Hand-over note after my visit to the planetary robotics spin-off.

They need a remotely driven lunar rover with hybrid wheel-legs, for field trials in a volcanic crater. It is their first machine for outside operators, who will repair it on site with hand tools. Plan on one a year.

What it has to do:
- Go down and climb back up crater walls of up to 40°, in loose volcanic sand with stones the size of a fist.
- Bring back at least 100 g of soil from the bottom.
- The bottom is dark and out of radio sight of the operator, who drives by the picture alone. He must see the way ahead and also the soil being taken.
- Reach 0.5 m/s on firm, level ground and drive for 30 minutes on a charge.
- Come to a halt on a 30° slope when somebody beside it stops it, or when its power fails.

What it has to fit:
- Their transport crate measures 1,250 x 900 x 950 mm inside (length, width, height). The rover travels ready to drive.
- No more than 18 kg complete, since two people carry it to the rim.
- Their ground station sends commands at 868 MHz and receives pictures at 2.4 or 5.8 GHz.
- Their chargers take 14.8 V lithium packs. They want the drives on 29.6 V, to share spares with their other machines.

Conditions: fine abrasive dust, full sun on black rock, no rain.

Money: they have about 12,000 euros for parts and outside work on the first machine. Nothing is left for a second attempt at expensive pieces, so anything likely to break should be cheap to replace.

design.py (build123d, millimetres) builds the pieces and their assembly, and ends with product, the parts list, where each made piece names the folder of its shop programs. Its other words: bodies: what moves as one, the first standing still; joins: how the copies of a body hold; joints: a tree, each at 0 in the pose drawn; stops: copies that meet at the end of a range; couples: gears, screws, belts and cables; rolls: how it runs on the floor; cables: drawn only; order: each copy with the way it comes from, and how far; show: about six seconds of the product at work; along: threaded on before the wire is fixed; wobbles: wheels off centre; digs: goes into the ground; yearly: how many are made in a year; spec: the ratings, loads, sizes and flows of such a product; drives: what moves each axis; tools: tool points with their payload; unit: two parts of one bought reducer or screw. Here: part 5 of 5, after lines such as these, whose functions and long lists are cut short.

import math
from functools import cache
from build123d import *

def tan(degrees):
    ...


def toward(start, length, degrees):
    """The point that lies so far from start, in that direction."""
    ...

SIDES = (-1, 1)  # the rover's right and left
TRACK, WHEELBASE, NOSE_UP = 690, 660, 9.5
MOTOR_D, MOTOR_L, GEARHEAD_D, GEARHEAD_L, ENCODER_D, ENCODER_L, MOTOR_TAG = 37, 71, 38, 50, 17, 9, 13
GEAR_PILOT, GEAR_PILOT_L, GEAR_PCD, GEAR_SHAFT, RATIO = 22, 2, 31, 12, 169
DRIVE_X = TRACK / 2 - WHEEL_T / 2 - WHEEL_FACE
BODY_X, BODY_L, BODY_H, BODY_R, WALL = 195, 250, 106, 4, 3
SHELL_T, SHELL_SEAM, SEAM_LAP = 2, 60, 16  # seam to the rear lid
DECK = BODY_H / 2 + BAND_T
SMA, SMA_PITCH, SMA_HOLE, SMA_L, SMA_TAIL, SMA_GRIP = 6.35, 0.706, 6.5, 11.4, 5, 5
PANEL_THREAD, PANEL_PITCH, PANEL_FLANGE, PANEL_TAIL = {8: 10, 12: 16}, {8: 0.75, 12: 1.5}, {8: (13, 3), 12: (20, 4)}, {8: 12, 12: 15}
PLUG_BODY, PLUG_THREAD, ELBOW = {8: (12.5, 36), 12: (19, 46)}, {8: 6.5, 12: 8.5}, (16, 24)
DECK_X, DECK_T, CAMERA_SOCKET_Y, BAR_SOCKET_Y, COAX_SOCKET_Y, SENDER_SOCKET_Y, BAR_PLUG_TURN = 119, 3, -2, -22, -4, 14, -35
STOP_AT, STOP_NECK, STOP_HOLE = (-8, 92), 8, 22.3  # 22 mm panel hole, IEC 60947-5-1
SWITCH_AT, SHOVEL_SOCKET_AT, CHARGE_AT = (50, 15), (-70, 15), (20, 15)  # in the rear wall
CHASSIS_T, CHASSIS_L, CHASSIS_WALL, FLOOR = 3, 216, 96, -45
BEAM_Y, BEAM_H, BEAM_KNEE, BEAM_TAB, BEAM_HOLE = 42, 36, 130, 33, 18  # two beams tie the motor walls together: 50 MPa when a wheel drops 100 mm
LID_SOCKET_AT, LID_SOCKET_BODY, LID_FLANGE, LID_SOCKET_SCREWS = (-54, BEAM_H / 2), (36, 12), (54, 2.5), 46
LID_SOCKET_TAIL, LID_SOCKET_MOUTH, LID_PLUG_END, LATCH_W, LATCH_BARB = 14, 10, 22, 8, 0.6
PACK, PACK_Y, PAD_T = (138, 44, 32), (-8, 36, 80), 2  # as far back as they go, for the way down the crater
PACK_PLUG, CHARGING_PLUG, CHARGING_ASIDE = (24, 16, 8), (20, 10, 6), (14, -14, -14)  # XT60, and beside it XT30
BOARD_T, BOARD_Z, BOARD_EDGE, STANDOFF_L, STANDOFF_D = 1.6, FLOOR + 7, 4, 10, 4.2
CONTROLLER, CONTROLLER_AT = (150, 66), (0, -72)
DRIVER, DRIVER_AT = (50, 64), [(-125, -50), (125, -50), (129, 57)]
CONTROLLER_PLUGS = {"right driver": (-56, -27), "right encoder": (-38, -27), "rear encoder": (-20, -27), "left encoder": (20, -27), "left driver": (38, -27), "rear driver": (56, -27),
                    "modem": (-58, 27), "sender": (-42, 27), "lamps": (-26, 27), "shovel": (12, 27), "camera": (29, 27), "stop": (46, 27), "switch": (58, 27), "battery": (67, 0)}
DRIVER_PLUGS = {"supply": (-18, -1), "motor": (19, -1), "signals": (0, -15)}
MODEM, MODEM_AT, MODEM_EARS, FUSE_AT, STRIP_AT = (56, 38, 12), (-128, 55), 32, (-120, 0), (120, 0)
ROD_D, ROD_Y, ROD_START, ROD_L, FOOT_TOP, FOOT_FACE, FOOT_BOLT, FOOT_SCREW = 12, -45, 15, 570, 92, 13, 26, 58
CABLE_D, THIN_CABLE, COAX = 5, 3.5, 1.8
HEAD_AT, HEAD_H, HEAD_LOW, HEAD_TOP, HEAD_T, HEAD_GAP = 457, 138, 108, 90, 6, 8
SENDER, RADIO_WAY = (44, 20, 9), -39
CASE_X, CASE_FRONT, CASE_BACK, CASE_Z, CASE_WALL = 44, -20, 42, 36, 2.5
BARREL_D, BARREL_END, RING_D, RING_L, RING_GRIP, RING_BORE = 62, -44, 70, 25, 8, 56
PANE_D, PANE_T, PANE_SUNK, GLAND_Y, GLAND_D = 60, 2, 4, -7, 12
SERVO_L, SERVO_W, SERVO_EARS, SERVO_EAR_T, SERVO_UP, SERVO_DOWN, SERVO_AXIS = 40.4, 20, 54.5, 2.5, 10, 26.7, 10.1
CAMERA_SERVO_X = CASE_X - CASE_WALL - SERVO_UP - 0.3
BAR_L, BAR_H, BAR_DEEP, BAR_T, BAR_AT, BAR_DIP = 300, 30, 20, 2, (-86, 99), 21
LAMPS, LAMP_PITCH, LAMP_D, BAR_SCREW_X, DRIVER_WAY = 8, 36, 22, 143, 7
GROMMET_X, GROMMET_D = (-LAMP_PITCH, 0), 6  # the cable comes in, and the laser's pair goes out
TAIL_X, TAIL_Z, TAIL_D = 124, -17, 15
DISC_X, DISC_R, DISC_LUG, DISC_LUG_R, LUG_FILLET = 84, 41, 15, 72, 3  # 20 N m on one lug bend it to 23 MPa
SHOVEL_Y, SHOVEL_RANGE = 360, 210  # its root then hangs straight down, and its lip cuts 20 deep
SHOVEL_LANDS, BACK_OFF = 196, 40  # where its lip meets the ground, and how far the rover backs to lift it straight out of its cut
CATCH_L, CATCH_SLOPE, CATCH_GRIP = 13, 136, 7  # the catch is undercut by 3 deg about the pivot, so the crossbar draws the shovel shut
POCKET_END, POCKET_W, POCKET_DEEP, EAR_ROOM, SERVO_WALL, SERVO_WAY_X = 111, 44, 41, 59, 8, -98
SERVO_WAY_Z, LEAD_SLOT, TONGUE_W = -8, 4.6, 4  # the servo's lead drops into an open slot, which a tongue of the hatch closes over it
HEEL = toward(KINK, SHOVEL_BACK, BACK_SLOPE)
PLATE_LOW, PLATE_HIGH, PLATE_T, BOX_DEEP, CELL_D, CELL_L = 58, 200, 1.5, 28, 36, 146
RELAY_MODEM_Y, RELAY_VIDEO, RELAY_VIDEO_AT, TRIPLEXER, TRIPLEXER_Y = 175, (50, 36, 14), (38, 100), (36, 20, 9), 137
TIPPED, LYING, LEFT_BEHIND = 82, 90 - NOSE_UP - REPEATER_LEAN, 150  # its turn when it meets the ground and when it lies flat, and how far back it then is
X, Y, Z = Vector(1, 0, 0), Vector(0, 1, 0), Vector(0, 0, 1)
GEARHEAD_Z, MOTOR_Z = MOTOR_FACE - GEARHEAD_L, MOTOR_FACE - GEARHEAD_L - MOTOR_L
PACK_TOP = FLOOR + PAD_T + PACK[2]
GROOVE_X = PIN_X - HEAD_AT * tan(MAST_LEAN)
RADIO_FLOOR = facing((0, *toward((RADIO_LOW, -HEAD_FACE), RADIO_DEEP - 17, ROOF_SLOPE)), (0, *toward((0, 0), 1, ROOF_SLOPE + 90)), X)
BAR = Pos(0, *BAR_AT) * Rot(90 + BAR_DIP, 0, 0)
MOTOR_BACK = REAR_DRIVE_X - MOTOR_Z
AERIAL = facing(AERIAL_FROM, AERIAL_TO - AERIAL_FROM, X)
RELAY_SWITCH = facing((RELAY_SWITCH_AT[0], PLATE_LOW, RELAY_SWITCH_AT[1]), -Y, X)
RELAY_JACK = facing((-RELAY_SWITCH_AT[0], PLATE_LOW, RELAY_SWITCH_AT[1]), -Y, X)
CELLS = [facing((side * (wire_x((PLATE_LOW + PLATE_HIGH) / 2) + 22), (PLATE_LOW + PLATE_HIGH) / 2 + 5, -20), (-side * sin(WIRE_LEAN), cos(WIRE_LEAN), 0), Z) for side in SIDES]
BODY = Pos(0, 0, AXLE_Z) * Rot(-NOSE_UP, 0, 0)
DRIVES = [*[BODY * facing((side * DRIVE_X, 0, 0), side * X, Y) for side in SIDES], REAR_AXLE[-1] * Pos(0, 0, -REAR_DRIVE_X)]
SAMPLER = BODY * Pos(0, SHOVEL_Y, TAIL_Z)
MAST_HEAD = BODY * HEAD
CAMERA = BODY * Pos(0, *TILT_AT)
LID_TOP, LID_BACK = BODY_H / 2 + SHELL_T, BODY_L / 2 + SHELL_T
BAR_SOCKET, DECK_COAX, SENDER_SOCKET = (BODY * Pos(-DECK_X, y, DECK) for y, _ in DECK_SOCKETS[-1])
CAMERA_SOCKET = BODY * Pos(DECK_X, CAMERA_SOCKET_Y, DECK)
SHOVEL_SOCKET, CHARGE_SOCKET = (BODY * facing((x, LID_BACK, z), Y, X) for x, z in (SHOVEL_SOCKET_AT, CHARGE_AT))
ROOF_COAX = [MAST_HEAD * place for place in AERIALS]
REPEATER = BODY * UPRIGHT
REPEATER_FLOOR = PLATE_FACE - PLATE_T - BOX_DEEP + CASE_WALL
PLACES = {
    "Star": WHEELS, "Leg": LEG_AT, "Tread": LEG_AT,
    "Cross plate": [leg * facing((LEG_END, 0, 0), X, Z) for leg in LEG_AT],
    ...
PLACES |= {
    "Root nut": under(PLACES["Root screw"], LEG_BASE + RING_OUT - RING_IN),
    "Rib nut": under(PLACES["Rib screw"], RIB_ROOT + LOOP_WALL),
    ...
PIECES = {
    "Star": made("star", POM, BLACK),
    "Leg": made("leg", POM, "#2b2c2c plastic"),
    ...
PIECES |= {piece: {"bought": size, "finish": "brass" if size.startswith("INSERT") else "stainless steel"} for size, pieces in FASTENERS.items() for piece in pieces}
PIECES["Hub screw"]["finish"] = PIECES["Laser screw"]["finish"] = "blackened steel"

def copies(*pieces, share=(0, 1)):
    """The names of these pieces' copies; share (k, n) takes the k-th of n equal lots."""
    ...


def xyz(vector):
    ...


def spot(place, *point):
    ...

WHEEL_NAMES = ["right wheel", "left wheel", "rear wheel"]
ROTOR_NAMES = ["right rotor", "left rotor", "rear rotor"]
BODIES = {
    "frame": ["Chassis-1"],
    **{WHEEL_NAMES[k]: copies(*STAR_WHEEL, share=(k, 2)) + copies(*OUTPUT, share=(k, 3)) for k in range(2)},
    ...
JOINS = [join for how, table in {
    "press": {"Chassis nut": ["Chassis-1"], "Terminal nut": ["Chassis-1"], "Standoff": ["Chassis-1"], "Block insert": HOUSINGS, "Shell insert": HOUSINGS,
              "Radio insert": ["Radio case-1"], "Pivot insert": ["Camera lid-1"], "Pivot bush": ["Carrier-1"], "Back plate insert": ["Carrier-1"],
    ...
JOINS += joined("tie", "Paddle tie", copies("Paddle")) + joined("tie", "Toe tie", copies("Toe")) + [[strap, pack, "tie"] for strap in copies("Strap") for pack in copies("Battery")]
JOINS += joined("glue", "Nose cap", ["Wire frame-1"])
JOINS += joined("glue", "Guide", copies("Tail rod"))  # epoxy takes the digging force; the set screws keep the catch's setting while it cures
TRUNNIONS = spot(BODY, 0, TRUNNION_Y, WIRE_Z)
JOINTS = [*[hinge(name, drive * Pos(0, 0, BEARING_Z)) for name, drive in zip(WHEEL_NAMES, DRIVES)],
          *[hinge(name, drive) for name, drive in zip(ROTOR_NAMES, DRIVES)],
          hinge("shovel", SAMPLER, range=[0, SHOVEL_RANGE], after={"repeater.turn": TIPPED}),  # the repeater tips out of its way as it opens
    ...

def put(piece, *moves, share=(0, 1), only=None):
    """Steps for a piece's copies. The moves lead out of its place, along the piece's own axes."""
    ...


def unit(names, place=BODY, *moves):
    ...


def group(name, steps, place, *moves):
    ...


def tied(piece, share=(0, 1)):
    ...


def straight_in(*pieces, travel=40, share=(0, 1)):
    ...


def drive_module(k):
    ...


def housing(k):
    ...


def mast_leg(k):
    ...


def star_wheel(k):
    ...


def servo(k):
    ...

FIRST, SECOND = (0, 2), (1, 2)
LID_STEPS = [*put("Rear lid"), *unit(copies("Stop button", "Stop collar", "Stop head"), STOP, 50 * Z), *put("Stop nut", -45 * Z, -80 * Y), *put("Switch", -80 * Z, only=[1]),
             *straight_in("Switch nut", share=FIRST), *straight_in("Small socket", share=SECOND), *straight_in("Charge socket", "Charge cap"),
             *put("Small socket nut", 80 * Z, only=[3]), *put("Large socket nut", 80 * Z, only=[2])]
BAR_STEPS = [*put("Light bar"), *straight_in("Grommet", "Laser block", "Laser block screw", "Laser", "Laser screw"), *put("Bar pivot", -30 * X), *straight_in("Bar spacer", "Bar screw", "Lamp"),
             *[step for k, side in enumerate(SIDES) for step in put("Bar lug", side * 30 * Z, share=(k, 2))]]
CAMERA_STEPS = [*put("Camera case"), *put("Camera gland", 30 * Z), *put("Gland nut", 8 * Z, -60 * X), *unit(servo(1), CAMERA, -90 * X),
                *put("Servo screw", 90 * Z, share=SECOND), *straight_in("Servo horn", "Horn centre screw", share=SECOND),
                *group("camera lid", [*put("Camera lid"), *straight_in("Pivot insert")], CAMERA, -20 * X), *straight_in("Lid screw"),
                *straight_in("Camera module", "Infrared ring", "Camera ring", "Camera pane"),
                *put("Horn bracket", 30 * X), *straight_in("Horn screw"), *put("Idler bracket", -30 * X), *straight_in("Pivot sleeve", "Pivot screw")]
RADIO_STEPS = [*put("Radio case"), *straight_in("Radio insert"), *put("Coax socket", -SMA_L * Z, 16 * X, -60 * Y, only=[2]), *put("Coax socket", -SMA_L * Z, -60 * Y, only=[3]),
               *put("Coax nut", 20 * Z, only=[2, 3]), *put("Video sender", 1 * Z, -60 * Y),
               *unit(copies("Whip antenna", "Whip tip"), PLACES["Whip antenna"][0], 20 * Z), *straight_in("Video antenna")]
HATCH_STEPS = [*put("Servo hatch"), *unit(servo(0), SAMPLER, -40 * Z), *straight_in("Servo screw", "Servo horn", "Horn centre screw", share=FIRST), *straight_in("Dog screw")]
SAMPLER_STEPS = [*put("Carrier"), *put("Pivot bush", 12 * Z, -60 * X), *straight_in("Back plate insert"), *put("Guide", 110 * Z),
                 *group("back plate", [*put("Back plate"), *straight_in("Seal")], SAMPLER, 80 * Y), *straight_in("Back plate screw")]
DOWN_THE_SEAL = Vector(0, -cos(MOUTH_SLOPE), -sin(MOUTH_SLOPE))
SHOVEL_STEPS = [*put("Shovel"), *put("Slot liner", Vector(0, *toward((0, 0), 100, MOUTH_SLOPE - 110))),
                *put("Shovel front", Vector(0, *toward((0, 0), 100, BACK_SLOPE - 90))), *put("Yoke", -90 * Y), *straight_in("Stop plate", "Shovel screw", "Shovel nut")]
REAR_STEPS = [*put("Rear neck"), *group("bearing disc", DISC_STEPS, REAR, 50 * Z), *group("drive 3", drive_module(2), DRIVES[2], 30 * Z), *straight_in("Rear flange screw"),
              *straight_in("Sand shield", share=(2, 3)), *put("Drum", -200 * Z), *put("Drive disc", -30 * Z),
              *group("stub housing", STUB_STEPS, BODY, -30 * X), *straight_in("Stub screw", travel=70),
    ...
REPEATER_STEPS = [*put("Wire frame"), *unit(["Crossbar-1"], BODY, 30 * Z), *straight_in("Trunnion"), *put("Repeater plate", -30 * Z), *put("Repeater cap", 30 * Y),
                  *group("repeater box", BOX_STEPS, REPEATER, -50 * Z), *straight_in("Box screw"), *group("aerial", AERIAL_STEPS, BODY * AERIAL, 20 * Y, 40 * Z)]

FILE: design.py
# The rear drive's leads are threaded up the left rod with bare contacts, and get their plug shells inside the body, before the shell and the lid close it.
# The lid is wired on the bench, and plugged in while it stands 90 mm back. With the lid off, the straps open and the packs unplug and slide out to the rear.
ORDER = [
    *put("Chassis"), *straight_in("Chassis nut", "Terminal nut"), *put("Standoff", -20 * Z),
    *straight_in("Controller board", "Driver board", "Board screw", "Modem", "Fuse holder", "Terminal strip", "Terminal screw", "Pack pad", travel=100),
    *[step for n in (1, 2, 3) for step in put("Battery", 100 * Z, only=[n])], *tied("Strap"), *straight_in("Pack plug", "Charging plug"), *straight_in("Cross beam", travel=100),
    *straight_in("Lid socket", "Lid socket screw", "Lid socket nut", travel=30),
    *[step for k in range(2) for step in group(f"drive {k + 1}", drive_module(k), DRIVES[k], 30 * Z)],
    *put("Flange screw", 170 * Z), *[step for k, side in enumerate(SIDES) for step in unit(copies("Flange nut", share=(k, 2)), BODY, -side * 14 * X, 100 * Z)],
    {"put": copies("Sand seal"), "in_place": "wound"},
    *housing(0), *housing(1), *straight_in("Housing sleeve", "Housing screw"),
    *straight_in("Rod socket", share=FIRST, travel=60), *straight_in("Socket bolt", travel=60), *put("Tail rod", 60 * Z), *group("sampler", SAMPLER_STEPS, BODY, 320 * Y), *straight_in("Guide screw"),
    *group("rear axle", REAR_STEPS, BODY, 140 * Y),
    *group("shell", [*put("Centre shell"), *put("Seam strip", 30 * Y)], BODY, -210 * Y), *put("Lid plug", 30 * Z, 100 * Y),
    *group("rear lid", LID_STEPS, BODY, 90 * Y, 150 * Z), *straight_in("Floor screw", "Shell screw"),
    *straight_in("Bar plug", "Small plug", "Camera plug", "Coax plug"),
    *put("Mast block", 30 * Y), *straight_in("Pin insert", "Block screw"), *mast_leg(0), *mast_leg(1), *put("Mast pin", 170 * Z), *straight_in("Pin screw"),
    *group("light bar", BAR_STEPS, BODY, -60 * Y), *straight_in("Lug screw", "Dip screw"),
    *straight_in("Head plate", share=FIRST), *straight_in("Head spacer", "Clamp spacer"), *straight_in("Head plate", share=SECOND), *straight_in("Head strip"),
    *group("radio", RADIO_STEPS, MAST_HEAD, -30 * Z), *straight_in("Top head screw"), *put("Head nut", 20 * Z, only=[5, 6]),
    *group("camera", CAMERA_STEPS, MAST_HEAD, -130 * Y), *straight_in("Low head screw"), *put("Head nut", 20 * Z, only=[1, 2, 3, 4]), *tied("Mast tie"),
    {"group": "repeater", "steps": REPEATER_STEPS}, {**unit(["@repeater"], BODY, 60 * Y, 300 * Z)[0], "turn": {"at": TRUNNIONS, "axis": xyz(-X), "angle": 30}},
    *group("shovel", SHOVEL_STEPS, BODY, Vector(0, *toward((0, 0), 12, CATCH_SLOPE)), 75 * DOWN_THE_SEAL, -12 * Y, 200 * DOWN_THE_SEAL), *straight_in("Ear screw"),
    *unit(["Pivot pin-1"], SAMPLER, -30 * X, 50 * Z), *unit(["Pivot pin-2"], SAMPLER, 30 * X, -50 * Z), *put("Yoke spacer", -40 * Y), *straight_in("Yoke screw"),
    *group("shovel servo", HATCH_STEPS, SAMPLER, 45 * Z, -60 * X), *straight_in("Hatch screw"),
    *star_wheel(0), *star_wheel(1),
]


# ---------------------------------------------------------------- Wiring
def cable(d, colour, *corners, body="frame", bend=0, last=None):
    """A cable along these corners, each rounded to three and a half diameters, or to bend where its runs allow. With last, its last two runs lie on that body."""
    corners = [Vector(corner) for corner in corners]
    ways = [(b - a).normalized() for a, b in zip(corners, corners[1:])]
    rooms = [(b - a).length * (0.9 if k in (0, len(ways) - 1) else 0.49) for k, (a, b) in enumerate(zip(corners, corners[1:]))]
    through = [(corners[0], ways[0])]
    for corner, before, after, *room in zip(corners[1:], ways, ways[1:], rooms, rooms[1:]):
        half = tan(before.get_angle(after) / 2)
        lead = max(3 * d * half, min((bend or 3.5 * d) * half, *room))
        through += [(corner - before * lead, before), (corner + after * lead, after)] if lead > 0.3 else [(corner, before)]
    through.append((corners[-1], ways[-1]))
    bodies = [body] * (len(through) - 4) + [last or body] * min(4, len(through))
    return {"d": d, "finish": f"{colour} rubber", "through": [[on, xyz(point), xyz(heading)] for on, (point, heading) in zip(bodies, through)]}


def on(place, *points):
    return [spot(place, *point) for point in points]


def hop(start, height, end, *via):
    """Up from a plug in the body, across, and straight up or down to another."""
    return on(BODY, start, *[(*point[:2], height) for point in (start, *via, end)], end)


def plug(name, aside=0):
    return (CONTROLLER_AT[0] + CONTROLLER_PLUGS[name][0] + aside, CONTROLLER_AT[1] + CONTROLLER_PLUGS[name][1], BOARD_Z + BOARD_T)


def driver_plug(k, name, aside=0):
    return (DRIVER_AT[k][0] + DRIVER_PLUGS[name][0] + aside, DRIVER_AT[k][1] + DRIVER_PLUGS[name][1], BOARD_Z + BOARD_T)


def strip_way(pole, k):
    """Way k of the terminal strip's plus (-1) or minus (1) pole."""
    return (STRIP_AT[0] + 13 * pole + (-4.5, -4.5, 4.5, 4.5)[k], STRIP_AT[1] + (5, -5, -5, 5)[k], FLOOR + 13)

def stop_tag(contact, end):
    return (STOP_AT[0] + 4 * end, STOP_AT[1] + 4 * contact, LID_TOP - 40)


def rise(start, height):
    return on(BODY, start, (*start[:2], height))


def pack_pole(k, end, pole, x=PACK_PLUG[0] / 2):
    """On the line through a pole of a pack's plug, toward the right (-1) or the left (1)."""
    return (end * x, PACK_Y[k] + 3.6 * pole, PACK_TOP + PACK_PLUG[2] / 2)


def pack_lead(k, end, pole):
    """Out of the pack's end, and back over its top to its plug."""
    turn = pack_pole(k, end, pole, PACK_END + 12)
    return on(BODY, (end * PACK_END, turn[1], PACK_LEAD), (*turn[:2], PACK_LEAD), turn, pack_pole(k, end, pole))


def charging_end(k, x):
    """On the line through a pack's charging plug."""
    return (x, PACK_Y[k] + CHARGING_ASIDE[k], PACK_TOP + CHARGING_PLUG[2] / 2)


def lid_way(name, y, pole=0):
    """On the line through a lead's contacts in the lid's plug, or through one pole of a pair."""
    across, row = LID_WAYS[name]
    return (LID_SOCKET_AT[0] + (across + pole / 2) * LID_PITCH, y, LID_SOCKET_AT[1] + row * LID_PITCH / 2)


def to_the_beam(name, y, *start):
    """From inside the body to the front of the lid's socket, whose line it meets at y."""
    return on(BODY, *start, lid_way(name, y), lid_way(name, BEAM_Y - LID_SOCKET_TAIL))


def under_the_beam(source, name):
    """From a plug of the controller, under the front beam and up to the lid's socket."""
    x, y, z = plug(source)
    return to_the_beam(name, 16, (x, y, z), (x, y, LOW_WAY + 2), (x, y + 22, LOW_WAY + 2), lid_way(name, -4))


def service_loop(name, out, turn, back, *end, pole=0):
    """From the lid's plug to the left along y = out, round at x = turn, and back along the line (y, z) to a terminal in the lid."""
    corner = lid_way(name, out, pole)
    return on(BODY, lid_way(name, BEAM_Y + LID_PLUG_END, pole), corner, (turn, *corner[1:]), (turn, *back), (end[0][0], *back), *end)


def through_tie(k, aside=0, reach=14):
    return on(PLACES["Mast tie"][k], *[((ROD_D + CABLE_D) / 2, aside, z) for z in (-reach, reach)])


def up_the_right_rod(aside):
    """The sender's cable and the coaxial lead lie side by side, and enter the radio case from below."""
    return [*through_tie(0, aside), *on(PLACES["Mast tie"][0], (ROD_D + 3, aside, 85)), *through_tie(1, aside), *through_tie(2, aside, 12),
            *on(MAST_HEAD, (-GROOVE_X + 14, -2, -20 + aside), (-GROOVE_X + 16, 30, -26 + aside), (-GROOVE_X + 22, 85, -32 + aside)),
            *on(MAST_HEAD * RADIO_FLOOR, (RADIO_WAY, -aside, -12))]


def down_the_tail(aside):
    """Through the left tail rod, and round the corner into the rear neck."""
    return on(BODY, *[(x, y, TAIL_Z + aside) for x, y in ((TAIL_X, BODY_L / 2 - 28), (TAIL_X, WHEELBASE))])


def to_the_rear_motor(pole):
    """Past the encoder to a tag on the motor's end face."""
    return on(BODY, *[(x, WHEELBASE, TAIL_Z + pole * r) for x, r in ((DISC_X + 12, 3), (DISC_X + 1, MOTOR_TAG - 2), (MOTOR_BACK + 5, MOTOR_TAG - 2), (MOTOR_BACK, MOTOR_TAG))])


def stick_lead(k, pole, length=40):
    """One lead of a cell stick, through the wall of the repeater's box."""
    return on(REPEATER * CELLS[k], *[(0, -SIDES[k] * y, 0.8 * pole) for y in (CELL_D / 2, length)])


def in_the_box(*points):
    """Points of the repeater, with their height above its box's floor."""
    return on(REPEATER * Pos(0, 0, REPEATER_FLOOR), *points)


PACK_END, PACK_LEAD, FUSE_TOP, LOW_WAY = PACK[0] / 2, FLOOR + 16, FLOOR + 22, -4  # leads cross the body between the packs and the beams
MOTOR_END, CAMERA_BOARD, PLUG_TOP = DRIVE_X + MOTOR_Z, BARREL_END + 14 + BOARD_T, {size: PANEL_FLANGE[size][1] + PLUG_BODY[size][1] for size in (8, 12)}
LID_PITCH = 4.2
LID_WAYS = {"fuse": (3, -1), "strip": (1, -1), "shovel": (-2.5, -1), "switch": (3, 1), "stop": (1, 1), "charge": (-2, 1),  # pitches from the socket's middle, and the row
            "pack 0": (-0.5, 1), "pack 1": (-2, 1), "pack 2": (-3.5, 1)}
RED_BLACK = list(zip(SIDES, ("red", "black")))
# Drive rail, 29.6 V, 10 A at most: the two rear packs in series, each by its own plug, 10 A fuse, first contact of the stop button, terminal strip, 2.5 mm2.
#   Each wheel motor, 3 A at 20 N m: one driver board (DRV8874, limited to 3.2 A), fed by 1.5 mm2, two motor leads of 0.75 mm2; five cores to the controller.
#   There are no friction brakes. A relay on each driver board is held in only while the rover is armed; after a stop, or when either supply fails, it puts 4.7 ohm across its motor.
#   Each encoder, 3.3 V 20 mA: four cores to a timer of the controller. The rear drive's leads run inside the left tail rod.
# Control rail, 14.8 V, 2.5 A at most: the front pack, the controller's 3 A fuse and the toggle switch; from it 12 V 0.3 A, 5 V 1 A and 3.3 V 0.1 A.
#   Camera, 12 V 0.16 A: seven cores up the left mast rod, with the tilt servo's and one that turns the picture over beyond 120 deg of tilt. Video sender, 12 V 0.05 A: three cores up the right rod,
#   beside the coaxial lead from the modem, 5 V 0.15 A, to the whip antenna. Lamps, 12 V 0.06 A, in parallel, and laser, 5 V 0.06 A: four cores, switched by the controller.
# Servo rail, 5 V 5 A, from the control rail through the stop button's second contact: both servos, 1.9 A each when stalled; three cores to the shovel's.
# The stop button thus cuts all five drives. It also clears a latch on the controller, which keeps the bridges and the servo rail off until the operator arms the rover anew.
# Lid's plug, 9 A a contact: two contacts for each lead of the drive rail, two for the stop button's second contact, two for the switch, three for the shovel, four for charging.
# Charging: the three packs' charging leads, each by a plug of its own, meet at the capped socket in the rear wall (0 V, 14.8 V and 29.6 V of the drive packs, 14.8 V of the front pack).
#   The charger is the workshop's, and gives each pack 2 A.
# Repeater, 14.8 V 0.17 A: its two fused cell sticks in series and its toggle switch feed its modem; three cores lead on to each video module.
#   The charging jack lies across the sticks, and takes the workshop's charger for 14.8 V packs. All three radios share the aerial through the triplexer.
# On each board, leads with unlike pins have plugs of unlike series or pin counts, so that none fits where it does harm.
CABLES = [
    # Packs
    *[cable(3, colour, *pack_lead(k, end, pole)) for k, end in enumerate((-1, -1, 1)) for pole, colour in RED_BLACK],
    *[cable(2, colour, *on(BODY, pack_pole(0, 1, pole)), *reversed(hop(plug("battery", 2 * pole), pack_pole(0, 1, pole)[2], pack_pole(0, 1, pole, plug("battery", 2 * pole)[0]))[:-1])) for pole, colour in RED_BLACK],
    cable(3, "black", *on(BODY, pack_pole(1, 1, 1)), *reversed(hop(strip_way(1, 0), pack_pole(1, 1, 1)[2], pack_pole(1, 1, 1, 90))[:-1])),
    cable(3, "blue", *on(BODY, pack_pole(1, 1, -1), pack_pole(1, 1, -1, 28), (28, 58, LOW_WAY), (-28, 58, LOW_WAY), pack_pole(2, -1, 1, 28), pack_pole(2, -1, 1))),
    cable(3, "red", *on(BODY, pack_pole(2, -1, -1)), *reversed(hop((FUSE_AT[0] - 12, 0, FUSE_TOP), pack_pole(2, -1, -1)[2], pack_pole(2, -1, -1, 85))[:-1])),
    *[cable(2.5, "grey", *on(BODY, *[(*charging_end(k, x)[:2], PACK_LEAD) for x in (PACK_END, PACK_END + 10)], charging_end(k, PACK_END + 10), charging_end(k, CHARGING_PLUG[0] / 2))) for k in range(3)],
    # From the body to the lid's socket
    cable(3, "red", *to_the_beam("fuse", 5, (FUSE_AT[0] - 24, 5, FUSE_TOP), (FUSE_AT[0] - 24, 5, 8), (-80, 5, 8))),
    cable(3, "red", *to_the_beam("strip", 5, strip_way(-1, 0), (*strip_way(-1, 0)[:2], 26), (-10, 5, 26))),
    *[cable(3, colour, *under_the_beam(name, name)) for name, colour in (("stop", "yellow"), ("switch", "red"), ("shovel", "white"))],
    *[cable(2.5, "grey", *to_the_beam(f"pack {k}", y, charging_end(k, -CHARGING_PLUG[0] / 2), charging_end(k, x), *via, (lid_way(f"pack {k}", y)[0], y, LOW_WAY)))
      for k, (x, y, via) in enumerate(((-22, 6, []), (-22, 14, []), (-22, 10, [(-22, BEAM_Y, LOW_WAY + 1), (-22, 10, LOW_WAY + 1)])))],
    # The lid's own leads, 200 mm long or more
    cable(3, "red", *service_loop("fuse", 74.5, 88, (stop_tag(1, -1)[1], 1), stop_tag(1, -1))),
    cable(3, "red", *service_loop("strip", 78, 84, (stop_tag(1, 1)[1], 4.5), stop_tag(1, 1))),
    *[cable(1.6, "yellow", *service_loop("stop", 76 + end, 76 - 2 * end, (stop_tag(-1, end)[1], 7 + end), stop_tag(-1, end), pole=-end)) for end in SIDES],
    *[cable(1.6, "red", *service_loop("switch", 72 + end, 88 - end, (107 - end, SWITCH_AT[1]), (SWITCH_AT[0] - 2 * end, LID_BACK - SHELL_T - 11, SWITCH_AT[1]), pole=-end)) for end in SIDES],
    cable(3.5, "grey", *service_loop("charge", 80, 83, (100, CHARGE_AT[1]), (CHARGE_AT[0], LID_BACK - PANEL_TAIL[12], CHARGE_AT[1]))),
    cable(3, "white", *service_loop("shovel", 81.5, 78, (104, SHOVEL_SOCKET_AT[1] + 4), (SHOVEL_SOCKET_AT[0], LID_BACK - PANEL_TAIL[8], SHOVEL_SOCKET_AT[1] + 2))),
    # Drives
    *[cable(2.4, colour, *hop(strip_way(pole, k + 1), -14 + 1.5 * pole, driver_plug(k, "supply", 2 * pole), *via)) for k, via in enumerate(([(85, -36), (-110, -36)], [], [])) for pole, colour in RED_BLACK],
    *[cable(3, "grey", *hop(plug(f"{name} driver"), (-12, -12, LOW_WAY)[k], driver_plug(k, "signals"))) for k, name in enumerate(("right", "left", "rear"))],
    *[cable(1.7, colour, *rise(driver_plug(k, "motor", 2 * pole), -18), *on(BODY, (side * 130, -24, -12), (side * 160, pole * MOTOR_TAG, -8 * (pole > 0)), (side * MOTOR_END, pole * MOTOR_TAG, 0)))
      for k, side in enumerate(SIDES) for pole, colour in RED_BLACK],
    *[cable(2.5, "grey", *rise(plug(f"{name} encoder"), LOW_WAY), *on(BODY, (side * 100, -30, LOW_WAY), (side * 150, 0, 5), (side * (MOTOR_END - ENCODER_L), 0, 5))) for name, side in zip(("right", "left"), SIDES)],
    *[cable(1.7, colour, *rise(driver_plug(2, "motor", 2 * pole), TAIL_Z + 5), *down_the_tail(3 * pole), *to_the_rear_motor(pole)) for pole, colour in RED_BLACK],
    cable(2.5, "grey", *rise(plug("rear encoder"), TAIL_Z), *on(BODY, (94, -60, TAIL_Z), (99, 70, TAIL_Z)), *down_the_tail(0), *on(BODY, (MOTOR_BACK + ENCODER_L, WHEELBASE, TAIL_Z))),
    # To the modem and the sockets
    cable(2.5, "grey", *hop(plug("modem"), LOW_WAY, (MODEM_AT[0] + 20, MODEM_AT[1], FLOOR + MODEM[2]), (-95, -25))),
    cable(COAX, "black", *hop((MODEM_AT[0] + 10, MODEM_AT[1], FLOOR + MODEM[2]), -12, (-DECK_X, COAX_SOCKET_Y, DECK - DECK_T - SMA_TAIL))),
    *[cable(3, "black", *hop(plug(name), LOW_WAY, (x, y, DECK - PANEL_TAIL[size])))
      for name, x, y, size in (("lamps", -DECK_X, BAR_SOCKET_Y, 8), ("sender", -DECK_X, SENDER_SOCKET_Y, 8), ("camera", DECK_X, CAMERA_SOCKET_Y, 12))],
    # Shovel, camera and radio
    cable(THIN_CABLE, "white", *on(SHOVEL_SOCKET, (0, 0, PLUG_TOP[8]), (0, 0, PLUG_TOP[8] + 25)), *on(BODY, (-80, 250, 16)), *on(SAMPLER, (SERVO_WAY_X, -55, SERVO_WAY_Z), (SERVO_WAY_X, -SERVO_AXIS, SERVO_WAY_Z)), bend=25),
    cable(CABLE_D, "black", *on(CAMERA_SOCKET, (0, 0, PLUG_TOP[12]), (0, 0, PLUG_TOP[12] + 20)), *through_tie(3), *on(BODY, (120, 80, 213)), *through_tie(4), *on(BODY, (98, 200, 344)), *through_tie(5, reach=8),
          *on(MAST_HEAD, (HEAD_LOW + 4, -3, 3), (HEAD_TOP + 7, 100, 15)), *on(CAMERA, (56, 0, 121), (0, GLAND_Y, 116), (0, GLAND_Y, 2), (0, CAMERA_BOARD, 2)), bend=30, last="camera"),
    *[cable(1.2, colour, *on(CAMERA, (-2, CAMERA_BOARD, z), (-2, 5, z), (CAMERA_SERVO_X - SERVO_DOWN, 5, z)), body="camera") for colour, z in (("red", -4), ("black", -5.5), ("yellow", -7))],
    cable(THIN_CABLE, "black", *on(SENDER_SOCKET, (0, 0, PLUG_TOP[8]), (0, 0, PLUG_TOP[8] + 35)), *up_the_right_rod(-0.9), *on(MAST_HEAD * RADIO_FLOOR, (RADIO_WAY, 0.9, 9), (-SENDER[0] / 2, 0.9, 9)), bend=10.5),
    cable(COAX, "black", *on(PLACES["Coax plug"][0], (0, 0, 20), (0, 0, 60)), *up_the_right_rod(1.8), *on(MAST_HEAD * RADIO_FLOOR, (RADIO_WAY, -1.8, 7)),
          *on(ROOF_COAX[0], (0, 0, -15), (0, 0, -CASE_WALL - SMA_TAIL)), bend=5.4),
    cable(COAX, "black", *on(MAST_HEAD * RADIO_FLOOR, (SENDER[0] / 2, 0, 7)), *on(ROOF_COAX[1], (0, 0, -15.3), (0, 0, -CASE_WALL - SMA_TAIL)), bend=5.4),
    # Light bar
    cable(THIN_CABLE, "black", *on(PLACES["Bar plug"][0], (ELBOW[1], 0, ELBOW[0]), (ELBOW[1] + 25, 0, ELBOW[0])), *on(BODY * BAR, (GROMMET_X[0], 0, -28), (GROMMET_X[0], 0, 6))),
    *[cable(1.2, colour, *on(BODY * BAR, (GROMMET_X[0], 0, 6), (GROMMET_X[0], -5.3 * pole, 5), (GROMMET_X[0] + 9.5, -5.3 * pole, BAR_T + 0.8))) for pole, colour in RED_BLACK],
    cable(1.8, "black", *on(BODY * BAR, (GROMMET_X[0], 0, 6), (GROMMET_X[0] + 7, -10.5, 8), (GROMMET_X[1] - 7, -10.5, 8), (GROMMET_X[1], 0, 10), (GROMMET_X[1], 0, -12)),
          *on(PLACES["Laser"][0], (0, 0, -22), (0, 0, -12)), bend=5.4),
    *[cable(1.2, colour, *on(lamp, (8.5, y, 0.8), (LAMP_PITCH - 8.5, y, 0.8))) for lamp in PLACES["Lamp"][:-1] for colour, y in (("red", 5.3), ("black", -5.3))],
    # Repeater
    cable(1.4, "black", *stick_lead(0, 1), *in_the_box((-MODEM[0] / 2, RELAY_MODEM_Y - 10, 8)), body="repeater"),
    cable(1.4, "blue", *stick_lead(0, -1), *in_the_box((-25, TRIPLEXER_Y - 6, 14), (25, TRIPLEXER_Y - 6, 14)), *reversed(stick_lead(1, 1)), body="repeater"),
    cable(1.4, "red", *stick_lead(1, -1, 37), *on(REPEATER * RELAY_SWITCH, (2, 0, -30), (2, 0, -11 - CASE_WALL)), body="repeater"),
    cable(1.4, "red", *on(REPEATER * RELAY_SWITCH, (-2, 0, -11 - CASE_WALL), (-2, 0, -24), (-4, 6, -45)),
          *in_the_box((MODEM[0] / 2 + 14, RELAY_MODEM_Y - 20, 14), (MODEM[0] / 2, RELAY_MODEM_Y - 10, 8)), body="repeater"),
    cable(1.4, "red", *on(REPEATER * RELAY_JACK, (2, 0, -13), (2, 0, -20)), *on(REPEATER * RELAY_SWITCH, (-4, 0, -20), (2, 0, -11 - CASE_WALL)), body="repeater"),
    cable(1.4, "black", *on(REPEATER * RELAY_JACK, (-2, 0, -13), (-2, 0, -24), (4, 6, -45)),
          *in_the_box((-MODEM[0] / 2 - 14, RELAY_MODEM_Y - 24, 14), (-MODEM[0] / 2, RELAY_MODEM_Y - 14, 8)), body="repeater"),
    *[cable(2, "grey", *in_the_box((side * 24, RELAY_MODEM_Y - MODEM[1] / 2, 5), (side * 24, RELAY_VIDEO_AT[1] + RELAY_VIDEO[1] / 2, 5)), body="repeater") for side in SIDES],
    cable(COAX, "black", *on(BODY * AERIAL, (0, 0, 8), (0, 0, -8.5)), *in_the_box((0, TRIPLEXER_Y, 19), (0, TRIPLEXER_Y, TRIPLEXER[2])), body="repeater"),
    cable(COAX, "black", *in_the_box((0, TRIPLEXER_Y + TRIPLEXER[1] / 2, 4), (0, RELAY_MODEM_Y - MODEM[1] / 2, 4)), body="repeater"),
    *[cable(COAX, "black", *in_the_box((side * 15, TRIPLEXER_Y - TRIPLEXER[1] / 2, 4), (side * 15, RELAY_VIDEO_AT[1] + RELAY_VIDEO[1] / 2, 4)), body="repeater") for side in SIDES],
]

product = {
    "name": "Crater rover", "yearly": 1, "pieces": PIECES, "bodies": BODIES, "joins": JOINS, "joints": JOINTS, "order": ORDER, "cables": CABLES,
    "stops": [{"joint": "shovel", "at": SHOVEL_RANGE, "between": ["Stop plate-1", "Carrier-1"]}, {"joint": "shovel", "at": 0, "between": ["Shovel-1", "Seal-1"]}],
    "couples": [{"follows": rotor, "drive": wheel, "ratio": RATIO, "between": [f"Motor rotor-{k + 1}", f"Gearhead shaft-{k + 1}"], "unit": True}
                for k, (rotor, wheel) in enumerate(zip(ROTOR_NAMES, WHEEL_NAMES))],
    "drives": [*[{"joint": wheel, "by": [f"Motor-{k + 1}", f"Motor rotor-{k + 1}"], "rated": 12, "peak": 20, "speed": 150} for k, wheel in enumerate(WHEEL_NAMES)],
               # On their 5 V rail the servos give five sixths of their 3.2 N m, and a third of that in steady use.
               # The wheels dig, and the servo only lowers the shovel until its lip rests on the soil, 5 to 9 deg nose down. As the rover drives on, the drag, 148 below the pivot,
               # draws the lip in and the stop plate onto the carrier within 80 mm; the digging force goes through that plate and the two bushes.
               # The rover then backs off while the servo lifts the lip straight out of its cut: 0.35 N m for the full shovel, 0.35 N m for 3 N of sand over the lip,
               # and later 0.23 N m to squeeze the seal. The catch holds the repeater without power. The controller opens the first 45 deg at 60 deg/s.
               *[{"joint": joint, "by": servo(k), "rated": 0.9, "peak": 2.7, "speed": 300} for k, joint in enumerate(("shovel", "camera"))]],
    "tools": [{"on": "Shovel-1", "at": spot(SAMPLER, 0, *HEEL), "payload_kg": 0.1}],
    # Without the repeater, the centre of mass lies 193 mm behind the front axle and up to 240 high: it would tip forward at 39 deg, so it takes slopes over 30 deg downhill tail first.
    "rolls": {"along": [0, -1, 0], "wheels": [*[[WHEEL_NAMES[k], *copies("Tread", share=(k, 2))] for k in range(2)], ["rear wheel", *copies("Vane rim")]], "wobbles": True},
    "digs": ["Shovel-1", "Slot liner-1", "Shovel front-1"],
    "show": [{"light": True, "seconds": 0.3}, {"move": {"roll": 300}, "seconds": 1}, {"move": {"camera": 95}, "seconds": 0.5},
             {"move": {"shovel": 5}, "seconds": 0.1}, {"move": {"shovel": 10, "repeater.turn": 4}, "seconds": 0.1}, {"move": {"shovel": 45, "repeater.turn": TIPPED}, "seconds": 0.6},
             {"move": {"shovel": SHOVEL_LANDS}, "seconds": 0.8},
             {"move": {"roll": 300 + LEFT_BEHIND, "shovel": SHOVEL_RANGE, "repeater.slide": LEFT_BEHIND, "repeater.turn": LYING}, "seconds": 1},
             {"move": {"roll": 300 + LEFT_BEHIND - BACK_OFF, "shovel": SHOVEL_LANDS, "repeater.slide": LEFT_BEHIND - BACK_OFF}, "seconds": 0.4},
             {"move": {"shovel": 0, "camera": 20}, "seconds": 1.2}],
    "spec": {"grams": 13360, "volts": 29.6},
}
